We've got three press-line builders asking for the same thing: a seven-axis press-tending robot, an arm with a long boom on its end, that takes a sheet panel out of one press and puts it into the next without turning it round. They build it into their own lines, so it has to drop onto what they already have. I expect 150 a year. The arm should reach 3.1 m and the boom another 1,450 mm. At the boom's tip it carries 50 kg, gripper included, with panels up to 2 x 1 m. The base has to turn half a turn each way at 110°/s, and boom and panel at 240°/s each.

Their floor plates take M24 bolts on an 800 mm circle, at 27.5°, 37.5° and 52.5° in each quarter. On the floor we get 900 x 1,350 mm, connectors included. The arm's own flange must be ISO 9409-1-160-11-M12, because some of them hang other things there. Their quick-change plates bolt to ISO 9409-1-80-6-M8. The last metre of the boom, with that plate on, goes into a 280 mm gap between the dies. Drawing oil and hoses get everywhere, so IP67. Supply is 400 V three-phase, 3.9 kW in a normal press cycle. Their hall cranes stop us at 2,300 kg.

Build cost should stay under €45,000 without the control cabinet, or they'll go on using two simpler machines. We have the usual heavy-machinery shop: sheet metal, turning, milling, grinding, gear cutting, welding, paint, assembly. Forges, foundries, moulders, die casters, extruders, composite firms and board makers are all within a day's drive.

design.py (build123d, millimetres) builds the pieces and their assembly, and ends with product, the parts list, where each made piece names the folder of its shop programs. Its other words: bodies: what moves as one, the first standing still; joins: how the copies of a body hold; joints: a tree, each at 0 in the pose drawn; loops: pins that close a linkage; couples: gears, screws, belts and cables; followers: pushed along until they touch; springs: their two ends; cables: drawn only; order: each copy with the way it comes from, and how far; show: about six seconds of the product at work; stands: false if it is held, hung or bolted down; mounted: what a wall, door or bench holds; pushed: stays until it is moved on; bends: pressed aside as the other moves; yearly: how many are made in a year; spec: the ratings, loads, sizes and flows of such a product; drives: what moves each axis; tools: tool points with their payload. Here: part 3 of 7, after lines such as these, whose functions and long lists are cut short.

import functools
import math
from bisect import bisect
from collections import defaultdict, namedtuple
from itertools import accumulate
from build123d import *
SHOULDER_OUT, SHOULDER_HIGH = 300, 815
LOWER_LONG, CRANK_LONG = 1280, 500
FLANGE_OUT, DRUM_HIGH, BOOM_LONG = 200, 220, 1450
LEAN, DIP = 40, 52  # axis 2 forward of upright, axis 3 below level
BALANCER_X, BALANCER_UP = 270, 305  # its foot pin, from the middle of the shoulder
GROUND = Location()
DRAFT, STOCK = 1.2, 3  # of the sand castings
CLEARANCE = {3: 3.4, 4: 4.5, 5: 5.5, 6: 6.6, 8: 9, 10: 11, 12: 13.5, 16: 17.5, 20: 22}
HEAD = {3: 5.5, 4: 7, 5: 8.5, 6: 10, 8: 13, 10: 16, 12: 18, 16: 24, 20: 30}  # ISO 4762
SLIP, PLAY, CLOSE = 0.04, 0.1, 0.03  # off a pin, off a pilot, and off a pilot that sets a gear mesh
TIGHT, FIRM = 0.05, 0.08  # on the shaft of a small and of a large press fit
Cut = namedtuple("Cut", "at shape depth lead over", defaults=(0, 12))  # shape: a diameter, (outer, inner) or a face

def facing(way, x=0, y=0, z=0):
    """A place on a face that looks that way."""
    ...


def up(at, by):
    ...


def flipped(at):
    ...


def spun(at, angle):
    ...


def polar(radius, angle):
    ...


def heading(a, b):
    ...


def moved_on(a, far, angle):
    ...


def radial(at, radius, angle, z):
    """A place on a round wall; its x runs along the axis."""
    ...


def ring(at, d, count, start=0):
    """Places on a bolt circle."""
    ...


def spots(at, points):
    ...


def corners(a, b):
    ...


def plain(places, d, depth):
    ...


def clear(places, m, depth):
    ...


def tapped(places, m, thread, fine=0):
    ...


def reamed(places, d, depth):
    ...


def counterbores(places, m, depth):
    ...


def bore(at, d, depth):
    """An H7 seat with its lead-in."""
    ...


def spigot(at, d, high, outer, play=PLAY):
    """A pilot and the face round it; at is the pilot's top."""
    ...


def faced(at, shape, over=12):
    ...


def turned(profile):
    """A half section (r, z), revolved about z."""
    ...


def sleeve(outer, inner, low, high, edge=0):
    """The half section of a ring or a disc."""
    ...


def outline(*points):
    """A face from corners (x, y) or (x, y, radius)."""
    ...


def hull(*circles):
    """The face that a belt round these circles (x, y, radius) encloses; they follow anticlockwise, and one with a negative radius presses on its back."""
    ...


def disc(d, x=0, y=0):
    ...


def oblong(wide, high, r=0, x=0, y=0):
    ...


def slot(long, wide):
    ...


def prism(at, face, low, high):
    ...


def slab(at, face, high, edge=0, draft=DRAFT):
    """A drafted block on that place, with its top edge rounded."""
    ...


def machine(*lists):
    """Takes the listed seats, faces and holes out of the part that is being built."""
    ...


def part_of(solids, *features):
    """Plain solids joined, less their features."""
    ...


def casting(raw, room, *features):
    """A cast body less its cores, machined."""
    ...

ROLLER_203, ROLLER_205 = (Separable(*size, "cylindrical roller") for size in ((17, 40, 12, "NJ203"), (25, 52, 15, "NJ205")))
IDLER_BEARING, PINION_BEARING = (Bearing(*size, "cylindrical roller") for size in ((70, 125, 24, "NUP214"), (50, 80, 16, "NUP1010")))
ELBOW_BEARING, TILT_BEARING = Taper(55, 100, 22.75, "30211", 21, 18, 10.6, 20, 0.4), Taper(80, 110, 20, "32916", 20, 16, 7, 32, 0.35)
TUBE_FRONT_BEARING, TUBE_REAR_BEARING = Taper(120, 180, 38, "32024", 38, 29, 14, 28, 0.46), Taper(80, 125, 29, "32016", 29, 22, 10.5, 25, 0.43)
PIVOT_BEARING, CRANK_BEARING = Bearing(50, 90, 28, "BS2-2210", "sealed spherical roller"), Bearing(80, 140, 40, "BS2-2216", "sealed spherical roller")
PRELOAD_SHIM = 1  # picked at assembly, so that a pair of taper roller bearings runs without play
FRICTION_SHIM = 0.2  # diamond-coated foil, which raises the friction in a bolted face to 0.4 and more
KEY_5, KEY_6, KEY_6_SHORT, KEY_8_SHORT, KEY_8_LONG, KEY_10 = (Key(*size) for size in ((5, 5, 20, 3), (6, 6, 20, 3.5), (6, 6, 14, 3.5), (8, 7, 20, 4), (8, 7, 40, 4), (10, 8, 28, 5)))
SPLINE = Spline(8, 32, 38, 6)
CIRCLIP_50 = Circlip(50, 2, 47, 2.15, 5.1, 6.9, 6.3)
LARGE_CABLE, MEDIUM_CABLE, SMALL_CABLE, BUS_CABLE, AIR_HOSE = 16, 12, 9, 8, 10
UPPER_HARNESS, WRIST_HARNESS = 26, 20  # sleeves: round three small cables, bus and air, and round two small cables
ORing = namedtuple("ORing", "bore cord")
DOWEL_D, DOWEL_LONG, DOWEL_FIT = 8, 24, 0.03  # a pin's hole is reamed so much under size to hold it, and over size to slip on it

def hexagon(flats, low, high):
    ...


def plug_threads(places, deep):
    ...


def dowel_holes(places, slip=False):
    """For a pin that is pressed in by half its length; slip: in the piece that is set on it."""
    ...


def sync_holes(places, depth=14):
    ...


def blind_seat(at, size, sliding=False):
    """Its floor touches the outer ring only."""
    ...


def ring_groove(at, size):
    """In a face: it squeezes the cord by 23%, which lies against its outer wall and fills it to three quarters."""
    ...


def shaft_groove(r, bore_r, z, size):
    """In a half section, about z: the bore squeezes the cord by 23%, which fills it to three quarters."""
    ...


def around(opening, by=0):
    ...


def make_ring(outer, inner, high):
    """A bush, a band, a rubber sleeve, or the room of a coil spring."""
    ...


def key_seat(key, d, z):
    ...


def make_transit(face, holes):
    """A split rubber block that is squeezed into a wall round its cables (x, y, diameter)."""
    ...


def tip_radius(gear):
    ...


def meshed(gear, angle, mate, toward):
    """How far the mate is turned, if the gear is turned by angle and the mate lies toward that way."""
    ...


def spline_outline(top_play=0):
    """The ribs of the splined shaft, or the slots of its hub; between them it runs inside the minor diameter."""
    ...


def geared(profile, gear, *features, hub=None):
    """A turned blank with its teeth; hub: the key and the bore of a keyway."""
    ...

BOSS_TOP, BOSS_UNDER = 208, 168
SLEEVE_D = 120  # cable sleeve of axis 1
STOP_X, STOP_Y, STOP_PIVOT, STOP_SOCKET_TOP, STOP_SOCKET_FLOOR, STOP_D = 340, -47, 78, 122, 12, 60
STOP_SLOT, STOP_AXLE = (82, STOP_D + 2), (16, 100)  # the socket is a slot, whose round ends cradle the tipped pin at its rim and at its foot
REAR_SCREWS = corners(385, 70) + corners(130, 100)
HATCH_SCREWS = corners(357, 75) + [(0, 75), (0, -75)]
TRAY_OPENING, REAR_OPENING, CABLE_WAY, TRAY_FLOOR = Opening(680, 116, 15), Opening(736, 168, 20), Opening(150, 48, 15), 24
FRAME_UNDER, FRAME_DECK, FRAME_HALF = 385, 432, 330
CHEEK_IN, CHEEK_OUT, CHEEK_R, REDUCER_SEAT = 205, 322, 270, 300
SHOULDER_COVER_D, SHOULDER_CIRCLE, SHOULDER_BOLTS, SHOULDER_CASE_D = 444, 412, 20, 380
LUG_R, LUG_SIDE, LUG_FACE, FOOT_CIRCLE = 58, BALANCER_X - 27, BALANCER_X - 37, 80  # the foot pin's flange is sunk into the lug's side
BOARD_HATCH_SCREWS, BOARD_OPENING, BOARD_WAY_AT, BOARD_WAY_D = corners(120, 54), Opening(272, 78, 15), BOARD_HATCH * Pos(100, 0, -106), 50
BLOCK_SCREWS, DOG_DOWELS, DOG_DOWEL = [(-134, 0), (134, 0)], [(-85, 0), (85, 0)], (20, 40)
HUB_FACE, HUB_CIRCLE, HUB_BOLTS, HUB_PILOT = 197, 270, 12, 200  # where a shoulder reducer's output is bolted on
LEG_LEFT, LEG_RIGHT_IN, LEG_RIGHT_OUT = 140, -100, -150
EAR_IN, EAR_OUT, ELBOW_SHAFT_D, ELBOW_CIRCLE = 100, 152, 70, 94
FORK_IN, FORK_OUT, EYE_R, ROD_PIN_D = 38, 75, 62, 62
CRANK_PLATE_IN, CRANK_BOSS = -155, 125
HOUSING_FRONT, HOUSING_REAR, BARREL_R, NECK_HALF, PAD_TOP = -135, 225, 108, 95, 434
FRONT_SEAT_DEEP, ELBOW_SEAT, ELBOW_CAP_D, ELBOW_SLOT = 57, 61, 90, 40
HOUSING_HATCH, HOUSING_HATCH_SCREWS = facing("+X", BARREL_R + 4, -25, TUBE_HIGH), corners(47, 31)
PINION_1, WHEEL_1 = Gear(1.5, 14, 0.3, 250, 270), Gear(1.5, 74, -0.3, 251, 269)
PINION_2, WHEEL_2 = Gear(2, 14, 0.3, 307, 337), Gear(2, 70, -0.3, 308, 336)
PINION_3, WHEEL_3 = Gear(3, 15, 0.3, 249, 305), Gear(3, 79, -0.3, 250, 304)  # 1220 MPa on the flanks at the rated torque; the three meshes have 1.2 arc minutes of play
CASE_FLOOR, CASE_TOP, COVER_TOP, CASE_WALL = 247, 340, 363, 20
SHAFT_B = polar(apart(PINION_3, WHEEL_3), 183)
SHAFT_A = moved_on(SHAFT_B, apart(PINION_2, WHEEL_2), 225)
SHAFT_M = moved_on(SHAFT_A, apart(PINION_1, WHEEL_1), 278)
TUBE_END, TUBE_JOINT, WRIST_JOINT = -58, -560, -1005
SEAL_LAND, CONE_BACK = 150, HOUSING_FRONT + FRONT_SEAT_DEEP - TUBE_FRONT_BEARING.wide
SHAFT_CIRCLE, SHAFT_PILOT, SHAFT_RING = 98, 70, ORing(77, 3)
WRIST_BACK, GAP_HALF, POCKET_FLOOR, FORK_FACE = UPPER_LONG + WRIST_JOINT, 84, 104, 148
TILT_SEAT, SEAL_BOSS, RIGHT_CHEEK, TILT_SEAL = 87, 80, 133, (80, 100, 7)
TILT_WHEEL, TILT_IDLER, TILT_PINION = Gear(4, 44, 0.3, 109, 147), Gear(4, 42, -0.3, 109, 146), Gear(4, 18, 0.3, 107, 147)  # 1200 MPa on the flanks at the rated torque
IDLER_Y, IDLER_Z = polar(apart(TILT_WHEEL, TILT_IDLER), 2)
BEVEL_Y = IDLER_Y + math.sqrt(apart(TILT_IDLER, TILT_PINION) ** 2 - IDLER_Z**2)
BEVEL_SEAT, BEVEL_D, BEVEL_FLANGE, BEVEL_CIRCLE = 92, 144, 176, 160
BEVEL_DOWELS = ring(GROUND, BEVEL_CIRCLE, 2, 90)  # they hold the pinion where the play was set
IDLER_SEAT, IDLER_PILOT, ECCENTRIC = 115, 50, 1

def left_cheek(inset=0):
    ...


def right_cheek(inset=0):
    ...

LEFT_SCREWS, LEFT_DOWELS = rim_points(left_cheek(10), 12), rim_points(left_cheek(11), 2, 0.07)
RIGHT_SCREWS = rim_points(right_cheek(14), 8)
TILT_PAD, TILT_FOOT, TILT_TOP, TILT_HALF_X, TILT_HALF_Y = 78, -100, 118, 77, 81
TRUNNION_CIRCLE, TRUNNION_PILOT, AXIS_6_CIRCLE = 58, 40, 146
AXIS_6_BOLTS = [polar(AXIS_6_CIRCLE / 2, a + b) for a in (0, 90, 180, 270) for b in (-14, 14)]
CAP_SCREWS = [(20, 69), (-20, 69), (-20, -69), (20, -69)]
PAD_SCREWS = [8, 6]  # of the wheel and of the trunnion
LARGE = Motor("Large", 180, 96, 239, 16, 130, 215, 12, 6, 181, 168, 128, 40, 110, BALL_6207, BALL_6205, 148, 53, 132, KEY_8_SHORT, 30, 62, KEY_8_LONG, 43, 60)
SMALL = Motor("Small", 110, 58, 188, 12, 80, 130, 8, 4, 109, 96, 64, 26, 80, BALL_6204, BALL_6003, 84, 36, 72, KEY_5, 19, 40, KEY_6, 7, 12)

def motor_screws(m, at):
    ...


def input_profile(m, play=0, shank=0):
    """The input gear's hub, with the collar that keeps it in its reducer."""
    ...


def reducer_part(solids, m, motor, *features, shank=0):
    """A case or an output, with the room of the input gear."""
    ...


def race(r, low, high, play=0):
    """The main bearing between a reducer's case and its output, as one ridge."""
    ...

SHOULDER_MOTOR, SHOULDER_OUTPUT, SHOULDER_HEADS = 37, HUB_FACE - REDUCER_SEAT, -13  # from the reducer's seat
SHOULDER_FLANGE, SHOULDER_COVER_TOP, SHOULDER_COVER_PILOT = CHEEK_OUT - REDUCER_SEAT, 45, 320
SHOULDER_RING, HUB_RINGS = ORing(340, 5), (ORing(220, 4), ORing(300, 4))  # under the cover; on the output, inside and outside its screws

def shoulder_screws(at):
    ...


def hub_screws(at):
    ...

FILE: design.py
def make_shoulder_output():
    """It is centred on its link and screwed on first; the case then finds its place in the cheek."""
    pilot = (HUB_PILOT - SLIP) / 2
    profile = [(0, SHOULDER_OUTPUT - 4), (pilot, SHOULDER_OUTPUT - 4, 1), (pilot, SHOULDER_OUTPUT), (165, SHOULDER_OUTPUT, 1), (165, -86), (155, -86), *race(155, -60, -20), (155, 5), (0, 5)]
    return reducer_part(turned(profile), LARGE, Pos(0, 0, SHOULDER_MOTOR), counterbores(hub_screws(Pos(0, 0, 5)), 16, 5 - SHOULDER_HEADS), clear(hub_screws(GROUND), 16, 110),
                        [ring_groove(facing("-Z", z=SHOULDER_OUTPUT), size) for size in HUB_RINGS])


SHOULDER_PLUGS = [polar(142, angle) for angle in (90, 160, 270)]  # fill, level and drain
SHOULDER_COVER_INSIDE = [spigot(facing("-Z", z=10), SHOULDER_COVER_PILOT, SHOULDER_FLANGE - 10, 470)]
SHOULDER_COVER_OUTSIDE = [Cut(Pos(0, 0, SHOULDER_COVER_TOP), 250, SHOULDER_COVER_TOP - SHOULDER_MOTOR), bore(Pos(0, 0, SHOULDER_MOTOR), LARGE.pilot, 5),
                          *counterbores(shoulder_screws(Pos(0, 0, SHOULDER_COVER_TOP)), 12, 13)]
SHOULDER_COVER_LIFTING = plug_threads(spots(Pos(0, 0, SHOULDER_COVER_TOP), SHOULDER_PLUGS), 40)
SHOULDER_COVER_HOLES = SHOULDER_COVER_LIFTING + clear(shoulder_screws(Pos(0, 0, SHOULDER_COVER_TOP - 13)), 12, 10) + tapped(motor_screws(LARGE, Pos(0, 0, SHOULDER_MOTOR)), 12, 17)


def shoulder_cover_body():
    joint, pilot = SHOULDER_FLANGE - STOCK, SHOULDER_COVER_PILOT / 2 + STOCK
    return turned([(0, 10), (pilot, 10), (pilot + 0.5, joint), (SHOULDER_COVER_D / 2, joint), (SHOULDER_COVER_D / 2 - 0.7, SHOULDER_COVER_TOP, 2), (0, SHOULDER_COVER_TOP)])


def shoulder_cover_room():
    return [prism(GROUND, disc(64), 0, 60)]


def make_shoulder_cover():
    return casting(shoulder_cover_body(), shoulder_cover_room(), SHOULDER_COVER_INSIDE, SHOULDER_COVER_OUTSIDE, SHOULDER_COVER_HOLES)


BEVEL = facing("+X", BEVEL_SEAT, BEVEL_Y)
BEVEL_MOTOR = Pos(49.5, 0, -BEVEL_SEAT) * Rot(0, 90, 0)
BEVEL_THREADS = tapped(motor_screws(SMALL, BEVEL_MOTOR), SMALL.screw, 14)
BEVEL_RING, BEVEL_RING_AT = ORing(139, 3), -5  # on its pilot: it keeps the gear pocket's oil from motor 5
BEVEL_SCREWS = ring(Pos(0, 0, 8), BEVEL_CIRCLE, 8, 22.5)


def bevel_output_profile(play=0):
    shoulder, end = TILT_PINION.low - BEVEL_SEAT, 21 - BEVEL_SEAT - play
    return [(0, end), (25 + play, end), *race(25, -40, -10, play), (25 + play, shoulder), (SPLINE.minor / 2, shoulder), (SPLINE.minor / 2, TILT_PINION.high - BEVEL_SEAT, 1), (0, TILT_PINION.high - BEVEL_SEAT)]


def make_bevel_case():
    """A round hole and a slot take its two dowels; the pilot has room, and only carries the O-ring."""
    r, (hole, far_hole) = BEVEL_D / 2 - 0.25, dowel_holes(BEVEL_DOWELS, slip=True)
    dowel_slot = Cut(spun(far_hole.at, 90), slot(far_hole.d + 2, far_hole.d), far_hole.depth, over=0)
    with BuildPart() as case:
        add(turned([(0, -160), (r - 1, -160, 2), (r - 1, -16), (r, -13), *shaft_groove(r, BEVEL_D / 2, BEVEL_RING_AT, BEVEL_RING), (r, 0), (BEVEL_FLANGE / 2, 0), (BEVEL_FLANGE / 2, 8), (0, 8)]))
        add([turned(bevel_output_profile(0.05)), BEVEL_MOTOR * turned(input_profile(SMALL, 0.5))], mode=Mode.SUBTRACT)
        machine([faced(BEVEL_MOTOR, oblong(142, 160, 0, 7), 40)], [bore(BEVEL_MOTOR, SMALL.pilot, 5)], BEVEL_THREADS + clear(BEVEL_SCREWS, 8, 8) + [hole, dowel_slot])
    return case.part


def make_bevel_output():
    return part_of([turned(bevel_output_profile()), prism(up(GROUND, -BEVEL_SEAT), spline_outline(0.4), TILT_PINION.low, TILT_PINION.high - 2)])


MOTOR_6, AXIS_6_LOW, AXIS_6_HEADS, TOOL_FLANGE_TOP = Pos(0, 0, TILT_FOOT + 5), -162, -150, -164
AXIS_6_THREADS = tapped(motor_screws(SMALL, MOTOR_6), SMALL.screw, 14)
AXIS_6_OUTPUT_THREADS = tapped(ring(facing("-Z", z=TOOL_FLANGE_TOP), 96, 8, 22.5), 10, 18)
AXIS_6_DOWEL = facing("+Z", 48, 0, TOOL_FLANGE_TOP)


def make_axis_6_case():
    profile = [(57.05, AXIS_6_LOW), (82, AXIS_6_LOW, 1), (82, TILT_FOOT, 1), (65 - PLAY, TILT_FOOT), (65 - PLAY, TILT_FOOT + 5, 1), (0, TILT_FOOT + 5), (0, -119), (57.05, -119), *race(57, -150, -130, 0.05)[::-1]]
    bolts = spots(facing("-Z", z=AXIS_6_LOW), AXIS_6_BOLTS)
    return reducer_part([turned(profile), prism(MOTOR_6, oblong(110, 110, 12), -5, 0)], SMALL, MOTOR_6,
                        [bore(MOTOR_6, SMALL.pilot, 5)], counterbores(bolts, 8, AXIS_6_HEADS - AXIS_6_LOW), clear(bolts, 8, 64) + AXIS_6_THREADS)


def make_axis_6_output():
    pilot = 30 - PLAY / 2
    profile = [(0, TOOL_FLANGE_TOP - 4), (pilot, TOOL_FLANGE_TOP - 4, 1), (pilot, TOOL_FLANGE_TOP), (57, TOOL_FLANGE_TOP), *race(57, -150, -130), (57, -120), (0, -120)]
    return reducer_part(turned(profile), SMALL, MOTOR_6, AXIS_6_OUTPUT_THREADS + dowel_holes([AXIS_6_DOWEL], slip=True))


MOTOR_7, DECK_TOP, DECK_UNDER, AXIS_7_OUTPUT = Pos(0, 0, -16), -14, -26, -72
DECK_SCREWS = [polar(86, side * a) for side in (1, -1) for a in (60, 90, 120)]
AXIS_7_FLANGE = DECK_UNDER - 14
TENSION_HIGH, DECK_HEADS = (DECK_UNDER + AXIS_7_FLANGE) / 2, spots(facing("-Z", z=AXIS_7_FLANGE), DECK_SCREWS)
AXIS_7_THREADS = [*tapped(motor_screws(SMALL, MOTOR_7), SMALL.screw, 14), *tapped([facing("-X", -95, 0, TENSION_HIGH)], 8, 20)]
AXIS_7_OUTPUT_THREADS = tapped(ring(facing("-Z", z=AXIS_7_OUTPUT), 76, 8), 8, 16)


def make_axis_7_case():
    top = MOTOR_7.position.Z
    profile = [(57.05, -70), (75, -70, 1), (75, AXIS_7_FLANGE), (95, AXIS_7_FLANGE), (95, DECK_UNDER), (75, DECK_UNDER), (75, top, 1), (0, top), (0, -42), (57.05, -42), *race(57, -64, -48, 0.05)[::-1]]
    return reducer_part(turned(profile), SMALL, MOTOR_7, [bore(MOTOR_7, SMALL.pilot, 5)], AXIS_7_THREADS + clear(DECK_HEADS, 8, 14))

def make_axis_7_output():
    pilot = 25 - PLAY / 2
    profile = [(0, AXIS_7_OUTPUT - 6), (pilot, AXIS_7_OUTPUT - 6, 1), (pilot, AXIS_7_OUTPUT), (57, AXIS_7_OUTPUT), *race(57, -64, -48), (57, -43), (0, -43)]
    return reducer_part(turned(profile), SMALL, MOTOR_7, AXIS_7_OUTPUT_THREADS)


# ---------------------------------------------------------------- axis 1: cable sleeve, stop pin, covers and connectors
SLEEVE_SEAL = (SLEEVE_D, SLEEVE_D + 30, 12)
SLEEVE_PROFILE = [(50, BOSS_UNDER + 4), (SLEEVE_D / 2 + FIRM / 2, BOSS_UNDER + 4, 1), (SLEEVE_D / 2 + FIRM / 2, BOSS_TOP + 5), (64, BOSS_TOP + 5), (64, BOSS_TOP + 11),
                  (SLEEVE_D / 2, BOSS_TOP + 11), (SLEEVE_D / 2, FRAME_DECK + 4, 2), (50, FRAME_DECK + 4, 2)]
STOP_PIN_LOW, STOP_PIN_TOP = -52, 292  # from its axle
STOP_PIN_HOLES = plain([facing("+X", STOP_D / 2)], STOP_AXLE[0] + 0.5, STOP_D + 4)  # wide, so that the socket takes a blow and the axle none of it
STOP_PAD = STOP_PIVOT + STOP_PIN_LOW - STOP_SOCKET_FLOOR  # the rubber under its flat foot stands it upright again
BLOCK_LONG, BLOCK_HIGH, BLOCK_OUT, BLOCK_HEADS = 320, 50, 70, 32
BLOCK_CUTS = counterbores(spots(Pos(0, 0, BLOCK_OUT), BLOCK_SCREWS), 16, BLOCK_OUT - BLOCK_HEADS)
BLOCK_HOLES = clear(spots(Pos(0, 0, BLOCK_HEADS), BLOCK_SCREWS), 16, BLOCK_HEADS) + tapped([Pos(0, 0, BLOCK_OUT)], 16, 24)
# The right block carries the dog, which tips the stop pin over at either end of axis 1. A degree on, the pin lies in its socket, at the rim and at the foot. It holds the drive's 36 kN with 340 MPa.
# In a crash it bends at 118 kN, takes up the 8.8 kJ of full speed at full reach in 22 degrees, and is changed: a slide hammer draws the axle by its thread.
# The rim then bears 360 kN and the foot 240, each on 60 x 20 of iron; the dog bears 460 MPa, and its dowels 290
DOG_X, DOG_WIDE, DOG_LOW, STOP_SWING = -65, 40, -98, 13
DOG_HOLES = BLOCK_HOLES + reamed(map(flipped, spots(GROUND, DOG_DOWELS)), DOG_DOWEL[0] + DOWEL_FIT, DOG_DOWEL[1] / 2 + 2)
AXLE_THREAD = tapped([Pos(0, 0, STOP_AXLE[1])], 8, 16)
SLEEVE_LINER = (100 + FIRM, 94, FRAME_DECK - BOSS_UNDER)


def make_cable_sleeve():
    return part_of(turned(SLEEVE_PROFILE))


def make_stop_pin():
    return part_of(turned(sleeve(STOP_D, 0, STOP_PIN_LOW, STOP_PIN_TOP)), STOP_PIN_HOLES)


def make_stop_axle():
    """ISO 8733, with a thread to draw it by."""
    d, long = STOP_AXLE
    return part_of(turned(sleeve(d, 0, 0, long, d / 10)), AXLE_THREAD)


def dog_outline():
    (right, top), (left, _), _, (_, under) = corners(BLOCK_LONG / 2, BLOCK_HIGH / 2)
    dog = [(DOG_X + side * DOG_WIDE / 2, y, r) for side, y, r in ((-1, under, 20), (-1, DOG_LOW, 4), (1, DOG_LOW, 4), (1, under, 20))]
    return outline((right, top, 6), (left, top, 6), (left, under, 6), *dog, (right, under, 6))


def make_stop_dog():
    return part_of(prism(GROUND, dog_outline(), 0, BLOCK_OUT), BLOCK_CUTS, DOG_HOLES)


def block_outline():
    return oblong(BLOCK_LONG, BLOCK_HIGH, 6)


def make_stop_block():
    return part_of(prism(GROUND, block_outline(), 0, BLOCK_OUT), BLOCK_CUTS, BLOCK_HOLES)


Plate = namedtuple("Plate", "face thick openings holes", defaults=((), ()))  # openings: what the laser cuts; holes: what is tapped after
CONNECTORS = {"Power connector": (140, [(-190, 0)]), "Signal connector": (94, [(-30, 0), (90, 0)])}
AIR_INLET, BRAKE_BOARD_AT = (-320, 0), (255, 0)
BRAKE_BOARD, MEASURING_BOARD, BOARD_THICK, STANDOFF_HIGH = (160, 64), (170, 70), 1.6, 15
BUTTONS, SWITCH_HIGH, BOARD_LAMP = [(20 * k, 14) for k in range(-3, 4)], 5, (-14, -22)
ENABLE, GUARD_HIGH, GUARD_FLOOR, GUARD_WELL = (68, -13), 12, 4, 17.6  # a brake is freed only while this eighth button is held too; all lie deep in the wells of a guard
GUARD_SCREWS = [(-50, -4), (10, -4), (48, -13)]
BRAKE_PLUGS, MEASURING_PLUGS = [(-40, -22), (37, -22)], [(66, -18), (40, 22), (-70, 0)]  # supply, brakes; controller, resolvers, battery
MEASURING_BOARD_AT, BATTERY_AT, BATTERY_SCREWS = (44, 0), (-89, 0), [(-34, 0), (34, 0)]
LANES = {"upper": (0, UPPER_HARNESS), "motor 1": (63, LARGE_CABLE), "motor 2": (44, LARGE_CABLE), "motor 3": (25, LARGE_CABLE), "motor 4": (-24, MEDIUM_CABLE), "signal": (-40, BUS_CABLE)}  # x and diameter of the cables that leave the tray
BOARD_LANES = [(0, 8, 8), (0, -8, 8)]


def board_screws(size, at=(0, 0)):
    return [(at[0] + x, at[1] + y) for x in (5.5 - size[0] / 2, 0, size[0] / 2 - 5.5) for y in (5.5 - size[1] / 2, size[1] / 2 - 5.5)]


def connector_screws(long, at=(0, 0)):
    return [(at[0] + x, at[1] + y) for x, y in corners(long / 2 - 5, 16)]


def connector_plate():
    openings = [oblong(long - 26, 34, 2, *at) for long, places in CONNECTORS.values() for at in places]
    openings += [disc(CLEARANCE[6], *at) for at in REAR_SCREWS] + [disc(13, BRAKE_BOARD_AT[0] + x, BRAKE_BOARD_AT[1] + y) for x, y in [*BUTTONS, ENABLE]]
    openings += [disc(5.3, BRAKE_BOARD_AT[0] + BOARD_LAMP[0], BRAKE_BOARD_AT[1] + BOARD_LAMP[1])]
    small = [(BRAKE_BOARD_AT[0] + x, BRAKE_BOARD_AT[1] + y) for x, y in board_screws(BRAKE_BOARD) + GUARD_SCREWS] + [p for long, places in CONNECTORS.values() for at in places for p in connector_screws(long, at)]
    return Plate(oblong(786, 216, 10), 4, openings, tapped(spots(Pos(0, 0, 4), small), 4, 6) + tapped([Pos(*AIR_INLET, 4)], 16, 8, 1.5))


def tray_hatch():
    return Plate(oblong(734, 168, 10), 3, [disc(CLEARANCE[6], *at) for at in HATCH_SCREWS])


def board_hatch():
    small = board_screws(MEASURING_BOARD, MEASURING_BOARD_AT) + [(BATTERY_AT[0] + x, y) for x, y in BATTERY_SCREWS]
    return Plate(oblong(306, 122, 14), 4, [disc(CLEARANCE[6], *at) for at in BOARD_HATCH_SCREWS], tapped(spots(Pos(0, 0, 4), small), 4, 6))


def housing_hatch():
    return Plate(oblong(116, 84, 13), 3, [disc(CLEARANCE[6], *at) for at in HOUSING_HATCH_SCREWS])


def flat_piece(plate):
    with BuildPart() as part:
        with BuildSketch():
            add(plate.face)
            for opening in plate.openings:
                add(opening, mode=Mode.SUBTRACT)
        extrude(amount=plate.thick)
        machine(*[plate.holes] * bool(plate.holes))
    return part.part


def make_connector_plate():
    return flat_piece(connector_plate())


def make_tray_hatch():
    return flat_piece(tray_hatch())


def make_board_hatch():
    return flat_piece(board_hatch())


def make_housing_hatch():
    return flat_piece(housing_hatch())


def make_board(size):
    return flat_piece(Plate(oblong(*size), BOARD_THICK, [disc(4.3, *at) for at in board_screws(size)]))


def make_connector(long):
    """A bulkhead housing with its insert, lever and hood."""
    solids = [prism(GROUND, oblong(long, 43, 4), 0, 4), prism(GROUND, oblong(long - 20, 43, 5), 4, 29), slab(Pos(0, 0, 29), oblong(long - 20, 43, 5), 60, 4, 2),
              prism(GROUND, oblong(long - 30, 32, 2), -22, 0), prism(GROUND, oblong(long - 40, 53, 2), 14, 20)]
    return part_of(solids, clear(spots(Pos(0, 0, 4), connector_screws(long)), 4, 4))


def make_button_cap():
    reach = SWITCH_HIGH + 0.5 - STANDOFF_HIGH
    return part_of(turned([(0, reach), (2.5, reach), (2.5, 4.5), (5, 4.5), (5, -1.6), (7.5, -1.6, 0.8), (7.5, 0), (6.5, 0), (6.5, 4), (8.5, 4), (8.5, 6, 1), (0, 6)]))


def make_button_guard():
    """A finger reaches a button down its well; a boot or a pallet reaches none."""
    top, face = Pos(0, 0, GUARD_HIGH), outline((81, 27, 6), (-73, 27, 6), (-73, -12, 6), (30, -12, 6), (40, -26, 6), (81, -26, 6))
    return part_of(slab(GROUND, face, GUARD_HIGH, 1.5, 0), [Cut(at, GUARD_WELL, GUARD_HIGH + 1) for at in spots(top, [*BUTTONS, ENABLE])],
                   counterbores(spots(top, GUARD_SCREWS), 4, GUARD_HIGH - GUARD_FLOOR), clear(spots(top, GUARD_SCREWS), 4, GUARD_HIGH))


def make_light_pipe():
    return part_of(turned([(0, 2 - STANDOFF_HIGH), (2.5, 2 - STANDOFF_HIGH, 0.5), (2.5, 4), (4, 4), (4, 6, 1), (0, 6)]))


def make_tray_transit():
    return make_transit(around(CABLE_WAY, 2), [(-x, 0, d) for x, d in LANES.values()])


def make_cheek_transit():
    return make_transit(disc(BOARD_WAY_D + 4), BOARD_LANES)


def make_air_inlet():
    with BuildPart() as inlet:
        add([turned([(0, -18), (6, -18), (6, -8), (8, -8, 0.6), (8, 0), (9, 0), (9, 24), (6, 26), (6, 42, 1), (0, 42)]), hexagon(22, 0, 9)])
        Hole(4)
    return inlet.part


def make_battery():
    return part_of([prism(GROUND, oblong(80, 40, 4), 0, 4), slab(Pos(0, 0, 4), oblong(56, 68, 6), 33, 3, 1)], clear(spots(Pos(0, 0, 4), BATTERY_SCREWS), 4, 4))


# ---------------------------------------------------------------- crank shafts, rod pins and elbow shafts, along z as the robot's x
CRANK_BEARING_AT, INNER_BEARING_AT, SHIM = LEG_RIGHT_OUT, 150, 2
CLIP_AT = INNER_BEARING_AT + PIVOT_BEARING.wide + SHIM
OUTER_SHAFT_PROFILE = [(0, 5.5 - HUB_FACE), (50, 5.5 - HUB_FACE, 0.5), (50, 11 - HUB_FACE), (45 + FIRM / 2, 11 - HUB_FACE), (45 + FIRM / 2, CRANK_BEARING_AT, 1),
                       (CRANK_BEARING.journal / 2, CRANK_BEARING_AT), (CRANK_BEARING.journal / 2, CRANK_BEARING_AT + CRANK_BEARING.wide, 1), (0, CRANK_BEARING_AT + CRANK_BEARING.wide)]


def clip_groove(clip, z):
    r, floor, top = clip.shaft / 2, clip.groove / 2, z + clip.slot
    return [(r, z), (floor, z), (floor, top), (r, top)]


INNER_SHAFT_PROFILE = [(0, CRANK_BOSS - 43), (25 + TIGHT / 2, CRANK_BOSS - 43, 1), (25 + TIGHT / 2, CRANK_BOSS), (30, CRANK_BOSS), (30, INNER_BEARING_AT, 0.5), (PIVOT_BEARING.journal / 2, INNER_BEARING_AT),
                       (PIVOT_BEARING.journal / 2, CLIP_AT - SHIM - 0.5), (25, CLIP_AT - SHIM), *clip_groove(CIRCLIP_50, CLIP_AT), (25, CLIP_AT + 7, 1), (0, CLIP_AT + 7)]
OUTER_PULLER, INNER_PULLER = tapped([facing("-Z", z=5.5 - HUB_FACE)], 16, 26), tapped([Pos(0, 0, CLIP_AT + 7)], 16, 26)
PIN_R, PIN_SEAT, PIN_END, PIN_HEAD = ROD_PIN_D / 2 - SLIP / 2, PIVOT_BEARING.wide / 2, -46, FORK_OUT + 7
ROD_PIN_PROFILE = [(0, PIN_END), (25, PIN_END, 1), (25, PIN_SEAT), (PIN_R, PIN_SEAT, 1), (PIN_R, FORK_OUT), (41, FORK_OUT), (41, PIN_HEAD, 1.5), (0, PIN_HEAD)]
ROD_PIN_HOLES = tapped([facing("-Z", z=PIN_END)], 16, 32)
PIN_CAP_HEADS = -66
PIN_CAP_PROFILE = [(13, -PIN_HEAD), (41, -PIN_HEAD, 1.5), (41, -FORK_OUT), (PIN_R, -FORK_OUT), (PIN_R, -PIN_SEAT, 1), (25.02, -PIN_SEAT, 1), (25.02, PIN_END - 1),
                   (CLEARANCE[16] / 2, PIN_END - 1), (CLEARANCE[16] / 2, PIN_CAP_HEADS), (13, PIN_CAP_HEADS)]
ELBOW_FLANGE, ELBOW_CONE, ELBOW_SEAL = EAR_OUT + 14, ELBOW_SEAT + ELBOW_BEARING.wide, (ELBOW_SHAFT_D, ELBOW_BEARING.outer, 10)
EYE_SEAT, EYE_END = BALANCER_X - PIVOT_BEARING.wide / 2, BALANCER_X + PIVOT_BEARING.wide / 2
ELBOW_SCREWS = ring(Pos(0, 0, ELBOW_FLANGE), ELBOW_CIRCLE, 6)
PIN_THREAD = tapped([Pos(0, 0, EYE_END - 0.5)], 16, 30)
# The foot pin is bolted to its lug by a flange. Its screws keep the joint shut up to 2500 N m; the balancer asks 720 at most.
FOOT_FLANGE, FOOT_HEADS = BALANCER_X - 24, BALANCER_X - 32
FOOT_PIN_PROFILE = [(0, CHEEK_IN + 1), (25 - PLAY / 2, CHEEK_IN + 1, 1), (25 - PLAY / 2, LUG_FACE), (50, LUG_FACE, 0.5), (50, FOOT_FLANGE, 1), (31, FOOT_FLANGE), (31, EYE_SEAT, 0.5), (25, EYE_SEAT),
                    (25, EYE_END - 0.5, 1), (0, EYE_END - 0.5)]
FOOT_SCREWS = ring(Pos(0, 0, FOOT_HEADS), FOOT_CIRCLE, 6)
FOOT_PIN_CUTS = counterbores([up(at, FOOT_FLANGE - FOOT_HEADS) for at in FOOT_SCREWS], 8, FOOT_FLANGE - FOOT_HEADS)
FOOT_PIN_HOLES = PIN_THREAD + clear(FOOT_SCREWS, 8, FOOT_HEADS - LUG_FACE)
EYE_WASHER_TOP = 9
EYE_WASHER_PROFILE = [(CLEARANCE[16] / 2, 0), (31, 0), (31, 2), (43, 2), (43, EYE_WASHER_TOP, 1.5), (CLEARANCE[16] / 2, EYE_WASHER_TOP)]


def elbow_shaft_profile(left):
    """The left one carries the balancer too."""
    r, journal = ELBOW_SHAFT_D / 2 - SLIP / 2, ELBOW_BEARING.journal / 2
    pin = [(37, ELBOW_FLANGE), (37, EYE_SEAT - 14, 2), (31, EYE_SEAT - 14), (31, EYE_SEAT, 0.5), (25, EYE_SEAT), (25, EYE_END - 0.5, 1), (0, EYE_END - 0.5)] if left else [(0, ELBOW_FLANGE)]
    return [(0, ELBOW_SEAT), (journal, ELBOW_SEAT, 1), (journal, ELBOW_CONE + PRELOAD_SHIM), (r, ELBOW_CONE + PRELOAD_SHIM, 1), (r, EAR_OUT), (60, EAR_OUT), (60, ELBOW_FLANGE, 1.5), *pin]


def elbow_shaft_holes(left):
    return clear(ELBOW_SCREWS, 10, 14) + PIN_THREAD * left


def make_outer_crank_shaft():
    return part_of(turned(OUTER_SHAFT_PROFILE), OUTER_PULLER)


def make_inner_crank_shaft():
    return part_of(turned(INNER_SHAFT_PROFILE), INNER_PULLER)


def make_rod_pin():
    return part_of(turned(ROD_PIN_PROFILE), ROD_PIN_HOLES)


def make_rod_pin_cap():
    return part_of(turned(PIN_CAP_PROFILE))


def make_elbow_shaft(left):
    return part_of(turned(elbow_shaft_profile(left)), elbow_shaft_holes(left))


def make_foot_pin():
    return part_of(turned(FOOT_PIN_PROFILE), FOOT_PIN_CUTS, FOOT_PIN_HOLES)


def make_eye_washer():
    return part_of(turned(EYE_WASHER_PROFILE))


# ---------------------------------------------------------------- balancer: as the arm leans, the piston squeezes two nested springs
def balancer_long(lean):
    return math.hypot(*moved_on((-BALANCER_UP, 0), LOWER_LONG, lean))


BALANCER = Pos(BALANCER_X, -SHOULDER_OUT, SHOULDER_HIGH + BALANCER_UP) * Rot(heading((BALANCER_UP, 0), polar(LOWER_LONG, LEAN)), 0, 0)
CYLINDER = up(BALANCER, balancer_long(LEAN))  # at the top pin
CYLINDER_D, CYLINDER_WALL, CYLINDER_LOW, CYLINDER_TOP, SPRING_SEAT = 190, 5, -828, -92, -800
EYE_LONG, EYE_HALF, PISTON_ROD_D, ROD_TOP, PISTON_AT, PISTON_HIGH, PISTON_HUB = 80, 22, 60, 818, 840, 18, 30
Spring = namedtuple("Spring", "wire outer coils free lift")  # lift: what lies between its end and the end cap
# Wound in opposite hands, ground, shot-peened, set and phosphated; 35.6 N/mm together. They press with 8.2 kN when the arm is upright, with 19.4 kN and 820 MPa at 85 degrees, and close at 98.
# Both run in grease, 3 apart: the outer one in a liner, with 1.5 of play; the inner one on a guide, with 1, which leaves too little of it free to buckle.
OUTER_SPRING, INNER_SPRING = Spring(18, 172, 13.5, 895, 0), Spring(14, 130, 18, 891, 4)
SPRING_LONG, SPRING_GUIDE = PISTON_AT - balancer_long(LEAN) - SPRING_SEAT, INNER_SPRING.outer / 2 - INNER_SPRING.wire - 1
CYLINDER_BORE = CYLINDER_D / 2 - CYLINDER_WALL  # cold-drawn cylinder tube, bore H9
LINER_BORE, TOP_CAP_LOW, GUIDE_LONG, GUIDE_BORE = CYLINDER_BORE - 2.5, -112, 255, 44
CYLINDER_LINER = (2 * CYLINDER_BORE - 0.2, 2 * LINER_BORE, TOP_CAP_LOW - SPRING_SEAT - 3)
SPRING_GUIDE_PROFILE = [(GUIDE_BORE, 0, 1), (INNER_SPRING.outer / 2, 0), (INNER_SPRING.outer / 2, INNER_SPRING.lift), (SPRING_GUIDE, INNER_SPRING.lift), (SPRING_GUIDE, GUIDE_LONG - 20),
                        (SPRING_GUIDE - 4, GUIDE_LONG), (GUIDE_BORE, GUIDE_LONG)]
GUIDE_BAND, BAND_AT = (2 * LINER_BORE - 0.2, 2 * LINER_BORE - 3.2, 9.6), PISTON_AT + 3
CAP_SCREW_PLACES = [radial(GROUND, CYLINDER_D / 2, 22.5 + 45 * k, (CYLINDER_LOW + SPRING_SEAT) / 2) for k in range(8)]
CYLINDER_HOLES = clear(CAP_SCREW_PLACES, 8, CYLINDER_WALL + 1)  # deburred inside, where the O-ring passes
CYLINDER_MOUTH = bore(facing("-Z", z=CYLINDER_LOW), 2 * CYLINDER_BORE, 2)  # its lead-in, for the O-ring
TOP_CAP_PROFILE = [(0, TOP_CAP_LOW), (CYLINDER_BORE - 0.2, TOP_CAP_LOW, 1.5), (CYLINDER_BORE - 0.2, CYLINDER_TOP), (CYLINDER_D / 2, CYLINDER_TOP), (CYLINDER_D / 2, -EYE_LONG, 6), (0, -EYE_LONG)]
JACK_CIRCLE, JACK_ANGLE = 136, 50
JACK_PLACES, VENT_AT = ring(Pos(0, 0, -EYE_LONG), JACK_CIRCLE, 2, JACK_ANGLE), Pos(*polar(JACK_CIRCLE / 2, 180 - JACK_ANGLE), -EYE_LONG)  # a membrane lets it breathe, and keeps water out
TOP_CAP_HOLES = tapped([Pos(0, 0, -EYE_LONG)], 20, 38) + tapped(JACK_PLACES, 12, 36) + plug_threads([VENT_AT], 36)
ROD_BUSH, ROD_WIPER, CAP_RING = (65, PISTON_ROD_D + 0.12, 40), (PISTON_ROD_D, 70, 7), ORing(175, 3)
WIPER_AT, CAP_RING_AT = CYLINDER_LOW - 12, SPRING_SEAT - 5
BUSH_AT = WIPER_AT + ROD_WIPER[2]
END_CAP_PROFILE = [(ROD_WIPER[1] / 2, WIPER_AT, 1), (CYLINDER_D / 2, WIPER_AT, 6), (CYLINDER_D / 2, CYLINDER_LOW), (CYLINDER_BORE - 0.1, CYLINDER_LOW),
                   *shaft_groove(CYLINDER_BORE - 0.1, CYLINDER_BORE, CAP_RING_AT, CAP_RING), (CYLINDER_BORE - 0.1, SPRING_SEAT, 1), (GUIDE_BORE - 0.3, SPRING_SEAT), (GUIDE_BORE - 0.3, SPRING_SEAT + 14, 2),
                   (31, SPRING_SEAT + 14), (31, BUSH_AT + ROD_BUSH[2]), (ROD_BUSH[0] / 2, BUSH_AT + ROD_BUSH[2]), (ROD_BUSH[0] / 2, BUSH_AT, 0.6), (ROD_WIPER[1] / 2, BUSH_AT)]
END_CAP_HOLES = tapped([up(at, -CYLINDER_WALL) for at in CAP_SCREW_PLACES], 8, 18)
PISTON_R, PISTON_HEAD = LINER_BORE - 0.7, PISTON_AT + PISTON_HIGH - 20
PISTON_PROFILE = [(CLEARANCE[20] / 2, ROD_TOP), (PISTON_ROD_D / 2 + 0.05, ROD_TOP), (PISTON_ROD_D / 2 + 0.05, PISTON_AT - PISTON_HUB, 1), (SPRING_GUIDE, PISTON_AT - PISTON_HUB, 3), (SPRING_GUIDE, PISTON_AT),
                  (PISTON_R, PISTON_AT, 1), (PISTON_R, BAND_AT - 0.1), (GUIDE_BAND[1] / 2, BAND_AT - 0.1), (GUIDE_BAND[1] / 2, BAND_AT + GUIDE_BAND[2] + 0.1), (PISTON_R, BAND_AT + GUIDE_BAND[2] + 0.1),
                  (PISTON_R, PISTON_AT + PISTON_HIGH, 2), (HEAD[20] / 2 + 1, PISTON_AT + PISTON_HIGH), (HEAD[20] / 2 + 1, PISTON_HEAD), (CLEARANCE[20] / 2, PISTON_HEAD)]
PISTON_HOLES = plain(ring(Pos(0, 0, PISTON_AT + PISTON_HIGH), 78, 4), 8, PISTON_HIGH + PISTON_HUB + 2)  # the air passes it
PISTON_ROD_HOLES = tapped([facing("-Z", z=EYE_LONG), Pos(0, 0, ROD_TOP)], 20, 40)
EYE_CUTS = [bore(Pos(0, 0, EYE_HALF), PIVOT_BEARING.seat, EYE_HALF + PIVOT_BEARING.wide / 2), Cut(Pos(0, 0, EYE_HALF), 80, 2 * EYE_HALF + 1)]
EYE_HOLES = tapped([facing("+X", EYE_LONG)], 20, 27)


def eye_outline():
    return hull((0, 0, EYE_R + 2), (EYE_LONG - 6, -26, 6), (EYE_LONG - 6, 26, 6))


def make_balancer_eye():
    return part_of(prism(GROUND, eye_outline(), -EYE_HALF, EYE_HALF), EYE_CUTS, EYE_HOLES)


def make_balancer_tube():
    return part_of(turned(sleeve(CYLINDER_D, 2 * CYLINDER_BORE, CYLINDER_LOW, CYLINDER_TOP)), [CYLINDER_MOUTH], CYLINDER_HOLES)


def make_balancer_top_cap():
    return part_of(turned(TOP_CAP_PROFILE), TOP_CAP_HOLES)


def make_balancer_end_cap():
    return part_of(turned(END_CAP_PROFILE), END_CAP_HOLES)


def make_piston():
    return part_of(turned(PISTON_PROFILE), PISTON_HOLES)


def make_piston_rod():
    return part_of(turned(sleeve(PISTON_ROD_D, 0, EYE_LONG, ROD_TOP)), PISTON_ROD_HOLES)


def make_spring(spring):
    return make_ring(spring.outer, spring.outer - 2 * spring.wire, SPRING_LONG - spring.lift)


def make_spring_guide():
    return part_of(turned(SPRING_GUIDE_PROFILE))


def make_wiper(rod, outer, wide):
    """In a steel case; its lip points to -z."""
    r, rim = rod / 2, outer / 2
    return part_of(turned([(r, -3), (r + 1, -3), (r + 3, 0), (rim, 0), (rim, wide, 0.6), (r + 1, wide), (r + 1, 0), (r, -2)]))


def make_vent():
    return part_of([turned([(0, -10), (6, -10, 0.6), (6, 0), (8, 0), (8, 8, 1.5), (0, 8)]), hexagon(17, 0, 4)])


# ---------------------------------------------------------------- axis 4: three spur stages, along z as the arm's y
REAR_CONE, SHAFT_END, WHEEL_CIRCLE, WHEEL_WEB, HARNESS_BORE = HOUSING_REAR + 4, HOUSING_REAR + 10, 64, 268, 42
# The harness tube is pressed through the wheel, and its nose enters an O-ring in the gear shaft, which keeps the oil out of the hollow.
HARNESS_SEAT, HARNESS_NOSE, NOSE_END, NOSE_RING, NOSE_GLAND = 46, 45.8, SHAFT_END - 9, ORing(45.5, 2), (49, 2.8)
REAR_JOURNAL, TILT_JOURNAL = TUBE_REAR_BEARING.journal / 2, TILT_BEARING.journal / 2
GEAR_SHAFT_PROFILE = [(HARNESS_BORE / 2, TUBE_END - 4, 1), (SHAFT_PILOT / 2 - PLAY / 2, TUBE_END - 4, 1), (SHAFT_PILOT / 2 - PLAY / 2, TUBE_END + FRICTION_SHIM), (59, TUBE_END + FRICTION_SHIM, 1), (59, TUBE_END + 16, 1),
                      (REAR_JOURNAL, TUBE_END + 16), (REAR_JOURNAL, SHAFT_END, 1), (NOSE_GLAND[0] / 2, SHAFT_END), (NOSE_GLAND[0] / 2, SHAFT_END - NOSE_GLAND[1]),
                      (HARNESS_SEAT / 2, SHAFT_END - NOSE_GLAND[1]), (HARNESS_SEAT / 2, NOSE_END), (HARNESS_BORE / 2, NOSE_END)]
GEAR_SHAFT_SCREWS, WHEEL_SCREWS = ring(Pos(0, 0, TUBE_END + 16), SHAFT_CIRCLE, 12), ring(Pos(0, 0, WHEEL_WEB), WHEEL_CIRCLE, 10)  # on their friction shim, the wheel's hold 6400 N m
WHEEL_FACE, WHEEL_PILOT = SHAFT_END + FRICTION_SHIM, REAR_JOURNAL + CLOSE / 2
GEAR_SHAFT_HOLES = clear(GEAR_SHAFT_SCREWS, 10, 16) + tapped([up(at, SHAFT_END - WHEEL_WEB) for at in WHEEL_SCREWS], 10, 22)
WHEEL_3_PROFILE = [(WHEEL_PILOT, REAR_CONE + PRELOAD_SHIM, 0.6), (47, REAR_CONE + PRELOAD_SHIM), (47, WHEEL_3.low), (tip_radius(WHEEL_3), WHEEL_3.low, 1), (tip_radius(WHEEL_3), WHEEL_3.high, 1), (101, WHEEL_3.high), (97, WHEEL_WEB),
                   (HARNESS_SEAT / 2, WHEEL_WEB, 0.6), (HARNESS_SEAT / 2, WHEEL_FACE), (WHEEL_PILOT, WHEEL_FACE)]
WHEEL_3_HOLES = clear(WHEEL_SCREWS, 10, WHEEL_WEB - SHAFT_END)
TUBE_SEAL, COVER_SEAL = (SEAL_LAND, TUBE_FRONT_BEARING.outer, 15), (50, 72, 8)
HARNESS_TUBE_END = CASE_TOP + 12
TUBE_LINER = (41 + FIRM, 38, HARNESS_TUBE_END - TUBE_END + 6)
HARNESS_TUBE_PROFILE = [(20.5, NOSE_END), (HARNESS_NOSE / 2 - 0.8, NOSE_END), (HARNESS_NOSE / 2, NOSE_END + 2.5), (HARNESS_NOSE / 2, WHEEL_FACE + 1), ((HARNESS_SEAT + FIRM) / 2, WHEEL_FACE + 3),
                        ((HARNESS_SEAT + FIRM) / 2, 284), (25, 288), (25, HARNESS_TUBE_END, 1.5), (20.5, HARNESS_TUBE_END, 1)]
KEY_SEAT_A, KEY_SEAT_B = key_seat(KEY_6_SHORT, 22, (WHEEL_1.low + WHEEL_1.high) / 2), key_seat(KEY_10, 32, (WHEEL_2.low + WHEEL_2.high) / 2)
JOURNAL_A, JOURNAL_B, HUB_A, HUB_B = ROLLER_203.journal / 2, ROLLER_205.journal / 2, 11 + TIGHT / 4, 16 + TIGHT / 2
LAYSHAFT_A_PROFILE = [(0, CASE_FLOOR - 11.5), (JOURNAL_A, CASE_FLOOR - 11.5, 0.8), (JOURNAL_A, CASE_FLOOR), (HUB_A, CASE_FLOOR, 0.6), (HUB_A, WHEEL_1.high), (12, WHEEL_1.high), (12, PINION_2.low),
                      (tip_radius(PINION_2), PINION_2.low, 0.6), (tip_radius(PINION_2), PINION_2.high, 0.6), (11, PINION_2.high), (11, CASE_TOP), (JOURNAL_A, CASE_TOP), (JOURNAL_A, CASE_TOP + 11.5, 0.8), (0, CASE_TOP + 11.5)]
LAYSHAFT_B_PROFILE = [(0, CASE_FLOOR - 14.5), (JOURNAL_B, CASE_FLOOR - 14.5, 0.8), (JOURNAL_B, CASE_FLOOR), (16, CASE_FLOOR), (16, PINION_3.low), (tip_radius(PINION_3), PINION_3.low, 0.8), (tip_radius(PINION_3), PINION_3.high, 0.8),
                      (HUB_B, PINION_3.high), (HUB_B, CASE_TOP, 0.6), (JOURNAL_B, CASE_TOP), (JOURNAL_B, CASE_TOP + 14.5, 0.8), (0, CASE_TOP + 14.5)]
WHEEL_1_PROFILE = [(11, WHEEL_1.low, 0.4), (tip_radius(WHEEL_1), WHEEL_1.low, 0.5), (tip_radius(WHEEL_1), WHEEL_1.high, 0.5), (11, WHEEL_1.high, 0.4)]
WHEEL_2_PROFILE = [(16, PINION_3.high, 0.6), (26, PINION_3.high), (26, WHEEL_2.low), (tip_radius(WHEEL_2), WHEEL_2.low, 0.6), (tip_radius(WHEEL_2), WHEEL_2.high, 0.6), (16, WHEEL_2.high, 0.6)]
TURN_B = meshed(WHEEL_3, 0, PINION_3, heading((0, 0), SHAFT_B))
TURN_A = meshed(WHEEL_2, TURN_B, PINION_2, heading(SHAFT_B, SHAFT_A))
TURN_M = meshed(WHEEL_1, TURN_A, PINION_1, heading(SHAFT_A, SHAFT_M))


def make_gear_shaft():
    return part_of(turned(GEAR_SHAFT_PROFILE), GEAR_SHAFT_HOLES)


def make_harness_tube():
    return part_of(turned(HARNESS_TUBE_PROFILE))


def make_first_wheel():
    return geared(WHEEL_1_PROFILE, WHEEL_1, hub=(KEY_6_SHORT, 22))


def make_second_wheel():
    return geared(WHEEL_2_PROFILE, WHEEL_2, hub=(KEY_10, 32))


def make_third_wheel():
    return geared(WHEEL_3_PROFILE, WHEEL_3, WHEEL_3_HOLES)


def make_first_layshaft():
    return geared(LAYSHAFT_A_PROFILE, PINION_2, [KEY_SEAT_A])


def make_second_layshaft():
    return geared(LAYSHAFT_B_PROFILE, PINION_3, [KEY_SEAT_B])


# ---------------------------------------------------------------- axis 5: pinion, idler and wheel in the left cheek, along z as the robot's x
TILT_SHOULDER, TRUNNION_HEADS = TILT_SEAT + TILT_BEARING.wide + PRELOAD_SHIM, 101


def trunnion_foot(shim=0):
    pilot = TRUNNION_PILOT / 2 - PLAY / 2
    return [(pilot, TILT_PAD - 5, 1), (pilot, TILT_PAD + shim), (TILT_JOURNAL, TILT_PAD + shim, 1), (TILT_JOURNAL, TILT_SHOULDER), (46, TILT_SHOULDER)]


TILT_WHEEL_PROFILE = [(0, TILT_PAD - 5), *trunnion_foot(FRICTION_SHIM), (46, TILT_WHEEL.low), (tip_radius(TILT_WHEEL), TILT_WHEEL.low, 1), (tip_radius(TILT_WHEEL), TILT_WHEEL.high, 1), (71, TILT_WHEEL.high), (67, 121), (0, 121)]
TILT_WHEEL_SCREWS, TRUNNION_SCREWS = (ring(Pos(0, 0, z), TRUNNION_CIRCLE, count) for z, count in zip((121, TRUNNION_HEADS), PAD_SCREWS))  # on their friction shim, the wheel's hold 4600 N m
TRUNNION_PROFILE = [(14, TILT_PAD - 5, 1), *trunnion_foot(), (46, TILT_SHOULDER + 6, 1), (38.5, TILT_SHOULDER + 6), (38.5, TRUNNION_HEADS), (14, TRUNNION_HEADS, 3)]
TILT_WHEEL_HOLES = clear(TILT_WHEEL_SCREWS, 10, 121 - TILT_PAD)
TRUNNION_HOLES = clear(TRUNNION_SCREWS, 10, TRUNNION_HEADS - TILT_PAD)
IDLER_LIP = IDLER_SEAT + IDLER_BEARING.wide
IDLER_PROFILE = [(IDLER_BEARING.seat / 2, TILT_IDLER.low, 0.8), (tip_radius(TILT_IDLER), TILT_IDLER.low, 1), (tip_radius(TILT_IDLER), TILT_IDLER.high, 1), (58, TILT_IDLER.high), (58, IDLER_LIP), (IDLER_BEARING.seat / 2, IDLER_LIP)]

# The bush's bore is eccentric along x, the hub's pilot along y. A pin spanner turns each; then one screw draws the hub on the bush, and the bush on the inner ring.
HUB_D, HUB_LOW_END, BUSH_LOW, BUSH_TOP, HUB_TOP = 60, POCKET_FLOOR + 0.5, IDLER_SEAT + 0.5, IDLER_LIP + 4, IDLER_LIP + 8
BUSH_R, HUB_R = (IDLER_BEARING.bore - CLOSE) / 2, (HUB_D - CLOSE) / 2
IDLER_BUSH_PROFILE = [(HUB_D / 2 - 3, BUSH_LOW), (BUSH_R, BUSH_LOW, 0.8), (BUSH_R, IDLER_LIP), (48, IDLER_LIP), (48, BUSH_TOP, 0.5), (HUB_D / 2 - 3, BUSH_TOP)]
IDLER_BUSH_BORE, IDLER_BUSH_HOLES = bore(Pos(ECCENTRIC, 0, BUSH_TOP), HUB_D, BUSH_TOP - BUSH_LOW + 0.5), plain(ring(Pos(0, 0, BUSH_TOP), 87, 2, 90), 4, 5)
IDLER_HUB_PROFILE = [(0, HUB_LOW_END), (HUB_R, HUB_LOW_END), (HUB_R, BUSH_TOP), (38, BUSH_TOP), (38, HUB_TOP, 1), (0, HUB_TOP)]
IDLER_SCREW = Pos(0, ECCENTRIC, HUB_TOP - 13)
IDLER_HUB_PILOT, IDLER_HUB_HEAD = spigot(facing("-Z", 0, ECCENTRIC, HUB_LOW_END), IDLER_PILOT, BUSH_LOW - HUB_LOW_END, 96, CLOSE), counterbores([up(IDLER_SCREW, 13)], 16, 13)
IDLER_HUB_HOLES = clear([IDLER_SCREW], 16, HUB_TOP - 13 - HUB_LOW_END) + plain(ring(Pos(0, 0, HUB_TOP), 46, 2), 4, 6)
# The pinion sits on the gearbox's spline (80 MPa at the peak), and its hub runs in a bearing in the cover.
PINION_BORE, PINION_END = SPLINE.minor - 0.02, FORK_FACE + PINION_BEARING.wide
TILT_PINION_PROFILE = [(PINION_BORE / 2, TILT_PINION.low, 0.6), (tip_radius(TILT_PINION), TILT_PINION.low, 1), (tip_radius(TILT_PINION), TILT_PINION.high, 1), (29, TILT_PINION.high), (29, FORK_FACE),
                       (PINION_BEARING.journal / 2, FORK_FACE), (PINION_BEARING.journal / 2, PINION_END, 0.8), (PINION_BORE / 2, PINION_END, 0.6)]
TURN_IDLER = meshed(TILT_WHEEL, -DIP, TILT_IDLER, heading((0, 0), (IDLER_Y, IDLER_Z)))
TURN_PINION = meshed(TILT_IDLER, TURN_IDLER, TILT_PINION, heading((IDLER_Y, IDLER_Z), (BEVEL_Y, 0)))


def make_tilt_wheel():
    return geared(TILT_WHEEL_PROFILE, TILT_WHEEL, TILT_WHEEL_HOLES)


def make_trunnion():
    return part_of(turned(TRUNNION_PROFILE), TRUNNION_HOLES)


def make_tilt_idler():
    return geared(IDLER_PROFILE, TILT_IDLER)


def make_idler_hub():
    return part_of(turned(IDLER_HUB_PROFILE), [IDLER_HUB_PILOT], IDLER_HUB_HEAD, IDLER_HUB_HOLES)


def make_idler_bush():
    return part_of(turned(IDLER_BUSH_PROFILE), [IDLER_BUSH_BORE], IDLER_BUSH_HOLES)


def make_tilt_pinion():
    return geared(TILT_PINION_PROFILE, TILT_PINION, [Cut(Pos(0, 0, PINION_END), spline_outline(), PINION_END - TILT_PINION.low + 1)])


# ---------------------------------------------------------------- wrist covers, on z = 0, and the tool flange
Cover = namedtuple("Cover", "shape hollow high crown screws m heads bearings dowels", defaults=((), ()))  # shape and hollow give an outline for an inset; crown: the inset of its flat middle
COVER_WALL = 7
LEFT_COVER = Cover(left_cheek, lambda inset: left_cheek(20 + inset), 23, 56, LEFT_SCREWS, 6, 4, [(BEVEL_Y, 0)], LEFT_DOWELS)
RIGHT_COVER = Cover(right_cheek, lambda inset: right_cheek(24 + inset), 26, 44, RIGHT_SCREWS, 6, 9)
TILT_CAP = Cover(lambda inset=0: oblong(2 * TILT_HALF_X - 2 * inset, 161 - 2 * inset, 52 - inset), lambda inset: oblong(142 - 2 * inset, 118 - 2 * inset, 40 - inset), 24, 10, CAP_SCREWS, 5, 16)


def dome(shape, low, high, crown):
    """Its flank is most of a quarter ellipse."""
    arc = [polar(1, angle) for angle in range(10, 81, 14)]
    (a, b), (c, d) = arc[0], arc[-1]
    return Solid.make_loft([Pos(0, 0, low + (high - low) * (v - b) / (d - b)) * shape(crown * (a - u) / (a - c)).outer_wire() for u, v in arc])


def cover_body(cover):
    return dome(cover.shape, -2, cover.high, cover.crown)


def cover_room(cover):
    room = dome(cover.hollow, -3, cover.high - COVER_WALL, 0.7 * cover.crown)
    for at in cover.bearings:
        room -= Pos(*at) * turned(sleeve(PINION_BEARING.outer + 20, PINION_BEARING.outer - 2 * STOCK, -2, cover.high))
    return room


def cover_cuts(cover):
    seats = [cut for at in cover.bearings for cut in blind_seat(facing("-Z", *at), PINION_BEARING, sliding=True)]
    return [faced(facing("-Z"), cover.shape(-10)), *seats], counterbores(spots(Pos(0, 0, cover.high), cover.screws), cover.m, cover.high - cover.heads)


def cover_holes(cover):
    return clear(spots(Pos(0, 0, cover.heads), cover.screws), cover.m, cover.heads) + reamed([facing("-Z", *at) for at in cover.dowels], DOWEL_D + DOWEL_FIT, 18)


def make_cover(cover):
    return casting(cover_body(cover), cover_room(cover), *cover_cuts(cover), cover_holes(cover))


def make_buffer():
    return part_of(turned([(0, -10), (4, -10, 0.6), (4, 0), (29, 0), (29, 16, 2), (25, 26, 3), (0, 26)]))


# The tool face is ISO 9409-1-160-11-M12: a recess of 100 H7, eleven M12 threads and a dowel hole on a circle of 160.
TOOL_CIRCLE, TOOL_RECESS, TOOL_HEADS = 160, 100, TOOL_FLANGE_TOP - 16
TOOL_FLANGE_PROFILE = [(0, -FLANGE_OUT + 8), (TOOL_RECESS / 2, -FLANGE_OUT + 8), (TOOL_RECESS / 2, -FLANGE_OUT, 1), (100, -FLANGE_OUT, 1.5), (100, TOOL_FLANGE_TOP, 3), (30, TOOL_FLANGE_TOP, 1), (30, TOOL_FLANGE_TOP - 5), (0, TOOL_FLANGE_TOP - 5)]
TOOL_FLANGE_SCREWS = [up(hole.at, TOOL_FLANGE_TOP - TOOL_HEADS) for hole in AXIS_6_OUTPUT_THREADS]
TOOL_FLANGE_CUTS = counterbores([up(at, FLANGE_OUT + TOOL_HEADS) for at in TOOL_FLANGE_SCREWS], 10, FLANGE_OUT + TOOL_HEADS)
TOOL_DOWEL, *TOOL_THREADS = ring(facing("-Z", z=-FLANGE_OUT), TOOL_CIRCLE, 12)
TOOL_FLANGE_HOLES = clear(TOOL_FLANGE_SCREWS, 10, 16) + tapped(TOOL_THREADS, 12, 20) + reamed([TOOL_DOWEL], 12, 16) + dowel_holes([AXIS_6_DOWEL]) + sync_holes([radial(GROUND, 100, 285, TOOL_HEADS + 6)], 12)


def make_tool_flange():
    return part_of(turned(TOOL_FLANGE_PROFILE), TOOL_FLANGE_CUTS, TOOL_FLANGE_HOLES)


# ---------------------------------------------------------------- boom: x runs to the tip, z = 0 is its top
# The shell is a tube of two welded aluminium channels, bonded and screwed to cast ends
BOOM_THICK, ROOT_R, TIP_R, SHELL, SHELL_BEND, BOND = 127, 145, 128, 4, 16, 0.15
SHELL_FROM, SHELL_TO, SPIGOT_LONG, BOOM_MIDDLE = 190, 1290, 60, -127 / 2
TAPER = math.degrees(math.asin((ROOT_R - TIP_R) / BOOM_LONG))
TIP = Pos(BOOM_LONG, 0)
SHELL_SCREWS = [(x, y) for x in (SHELL_FROM + 16, SHELL_FROM + 44, SHELL_TO - 44, SHELL_TO - 16) for y in (-92, 92)]
POSTS = [(x, y) for x in (355, 1078) for y in (-84, 84)]
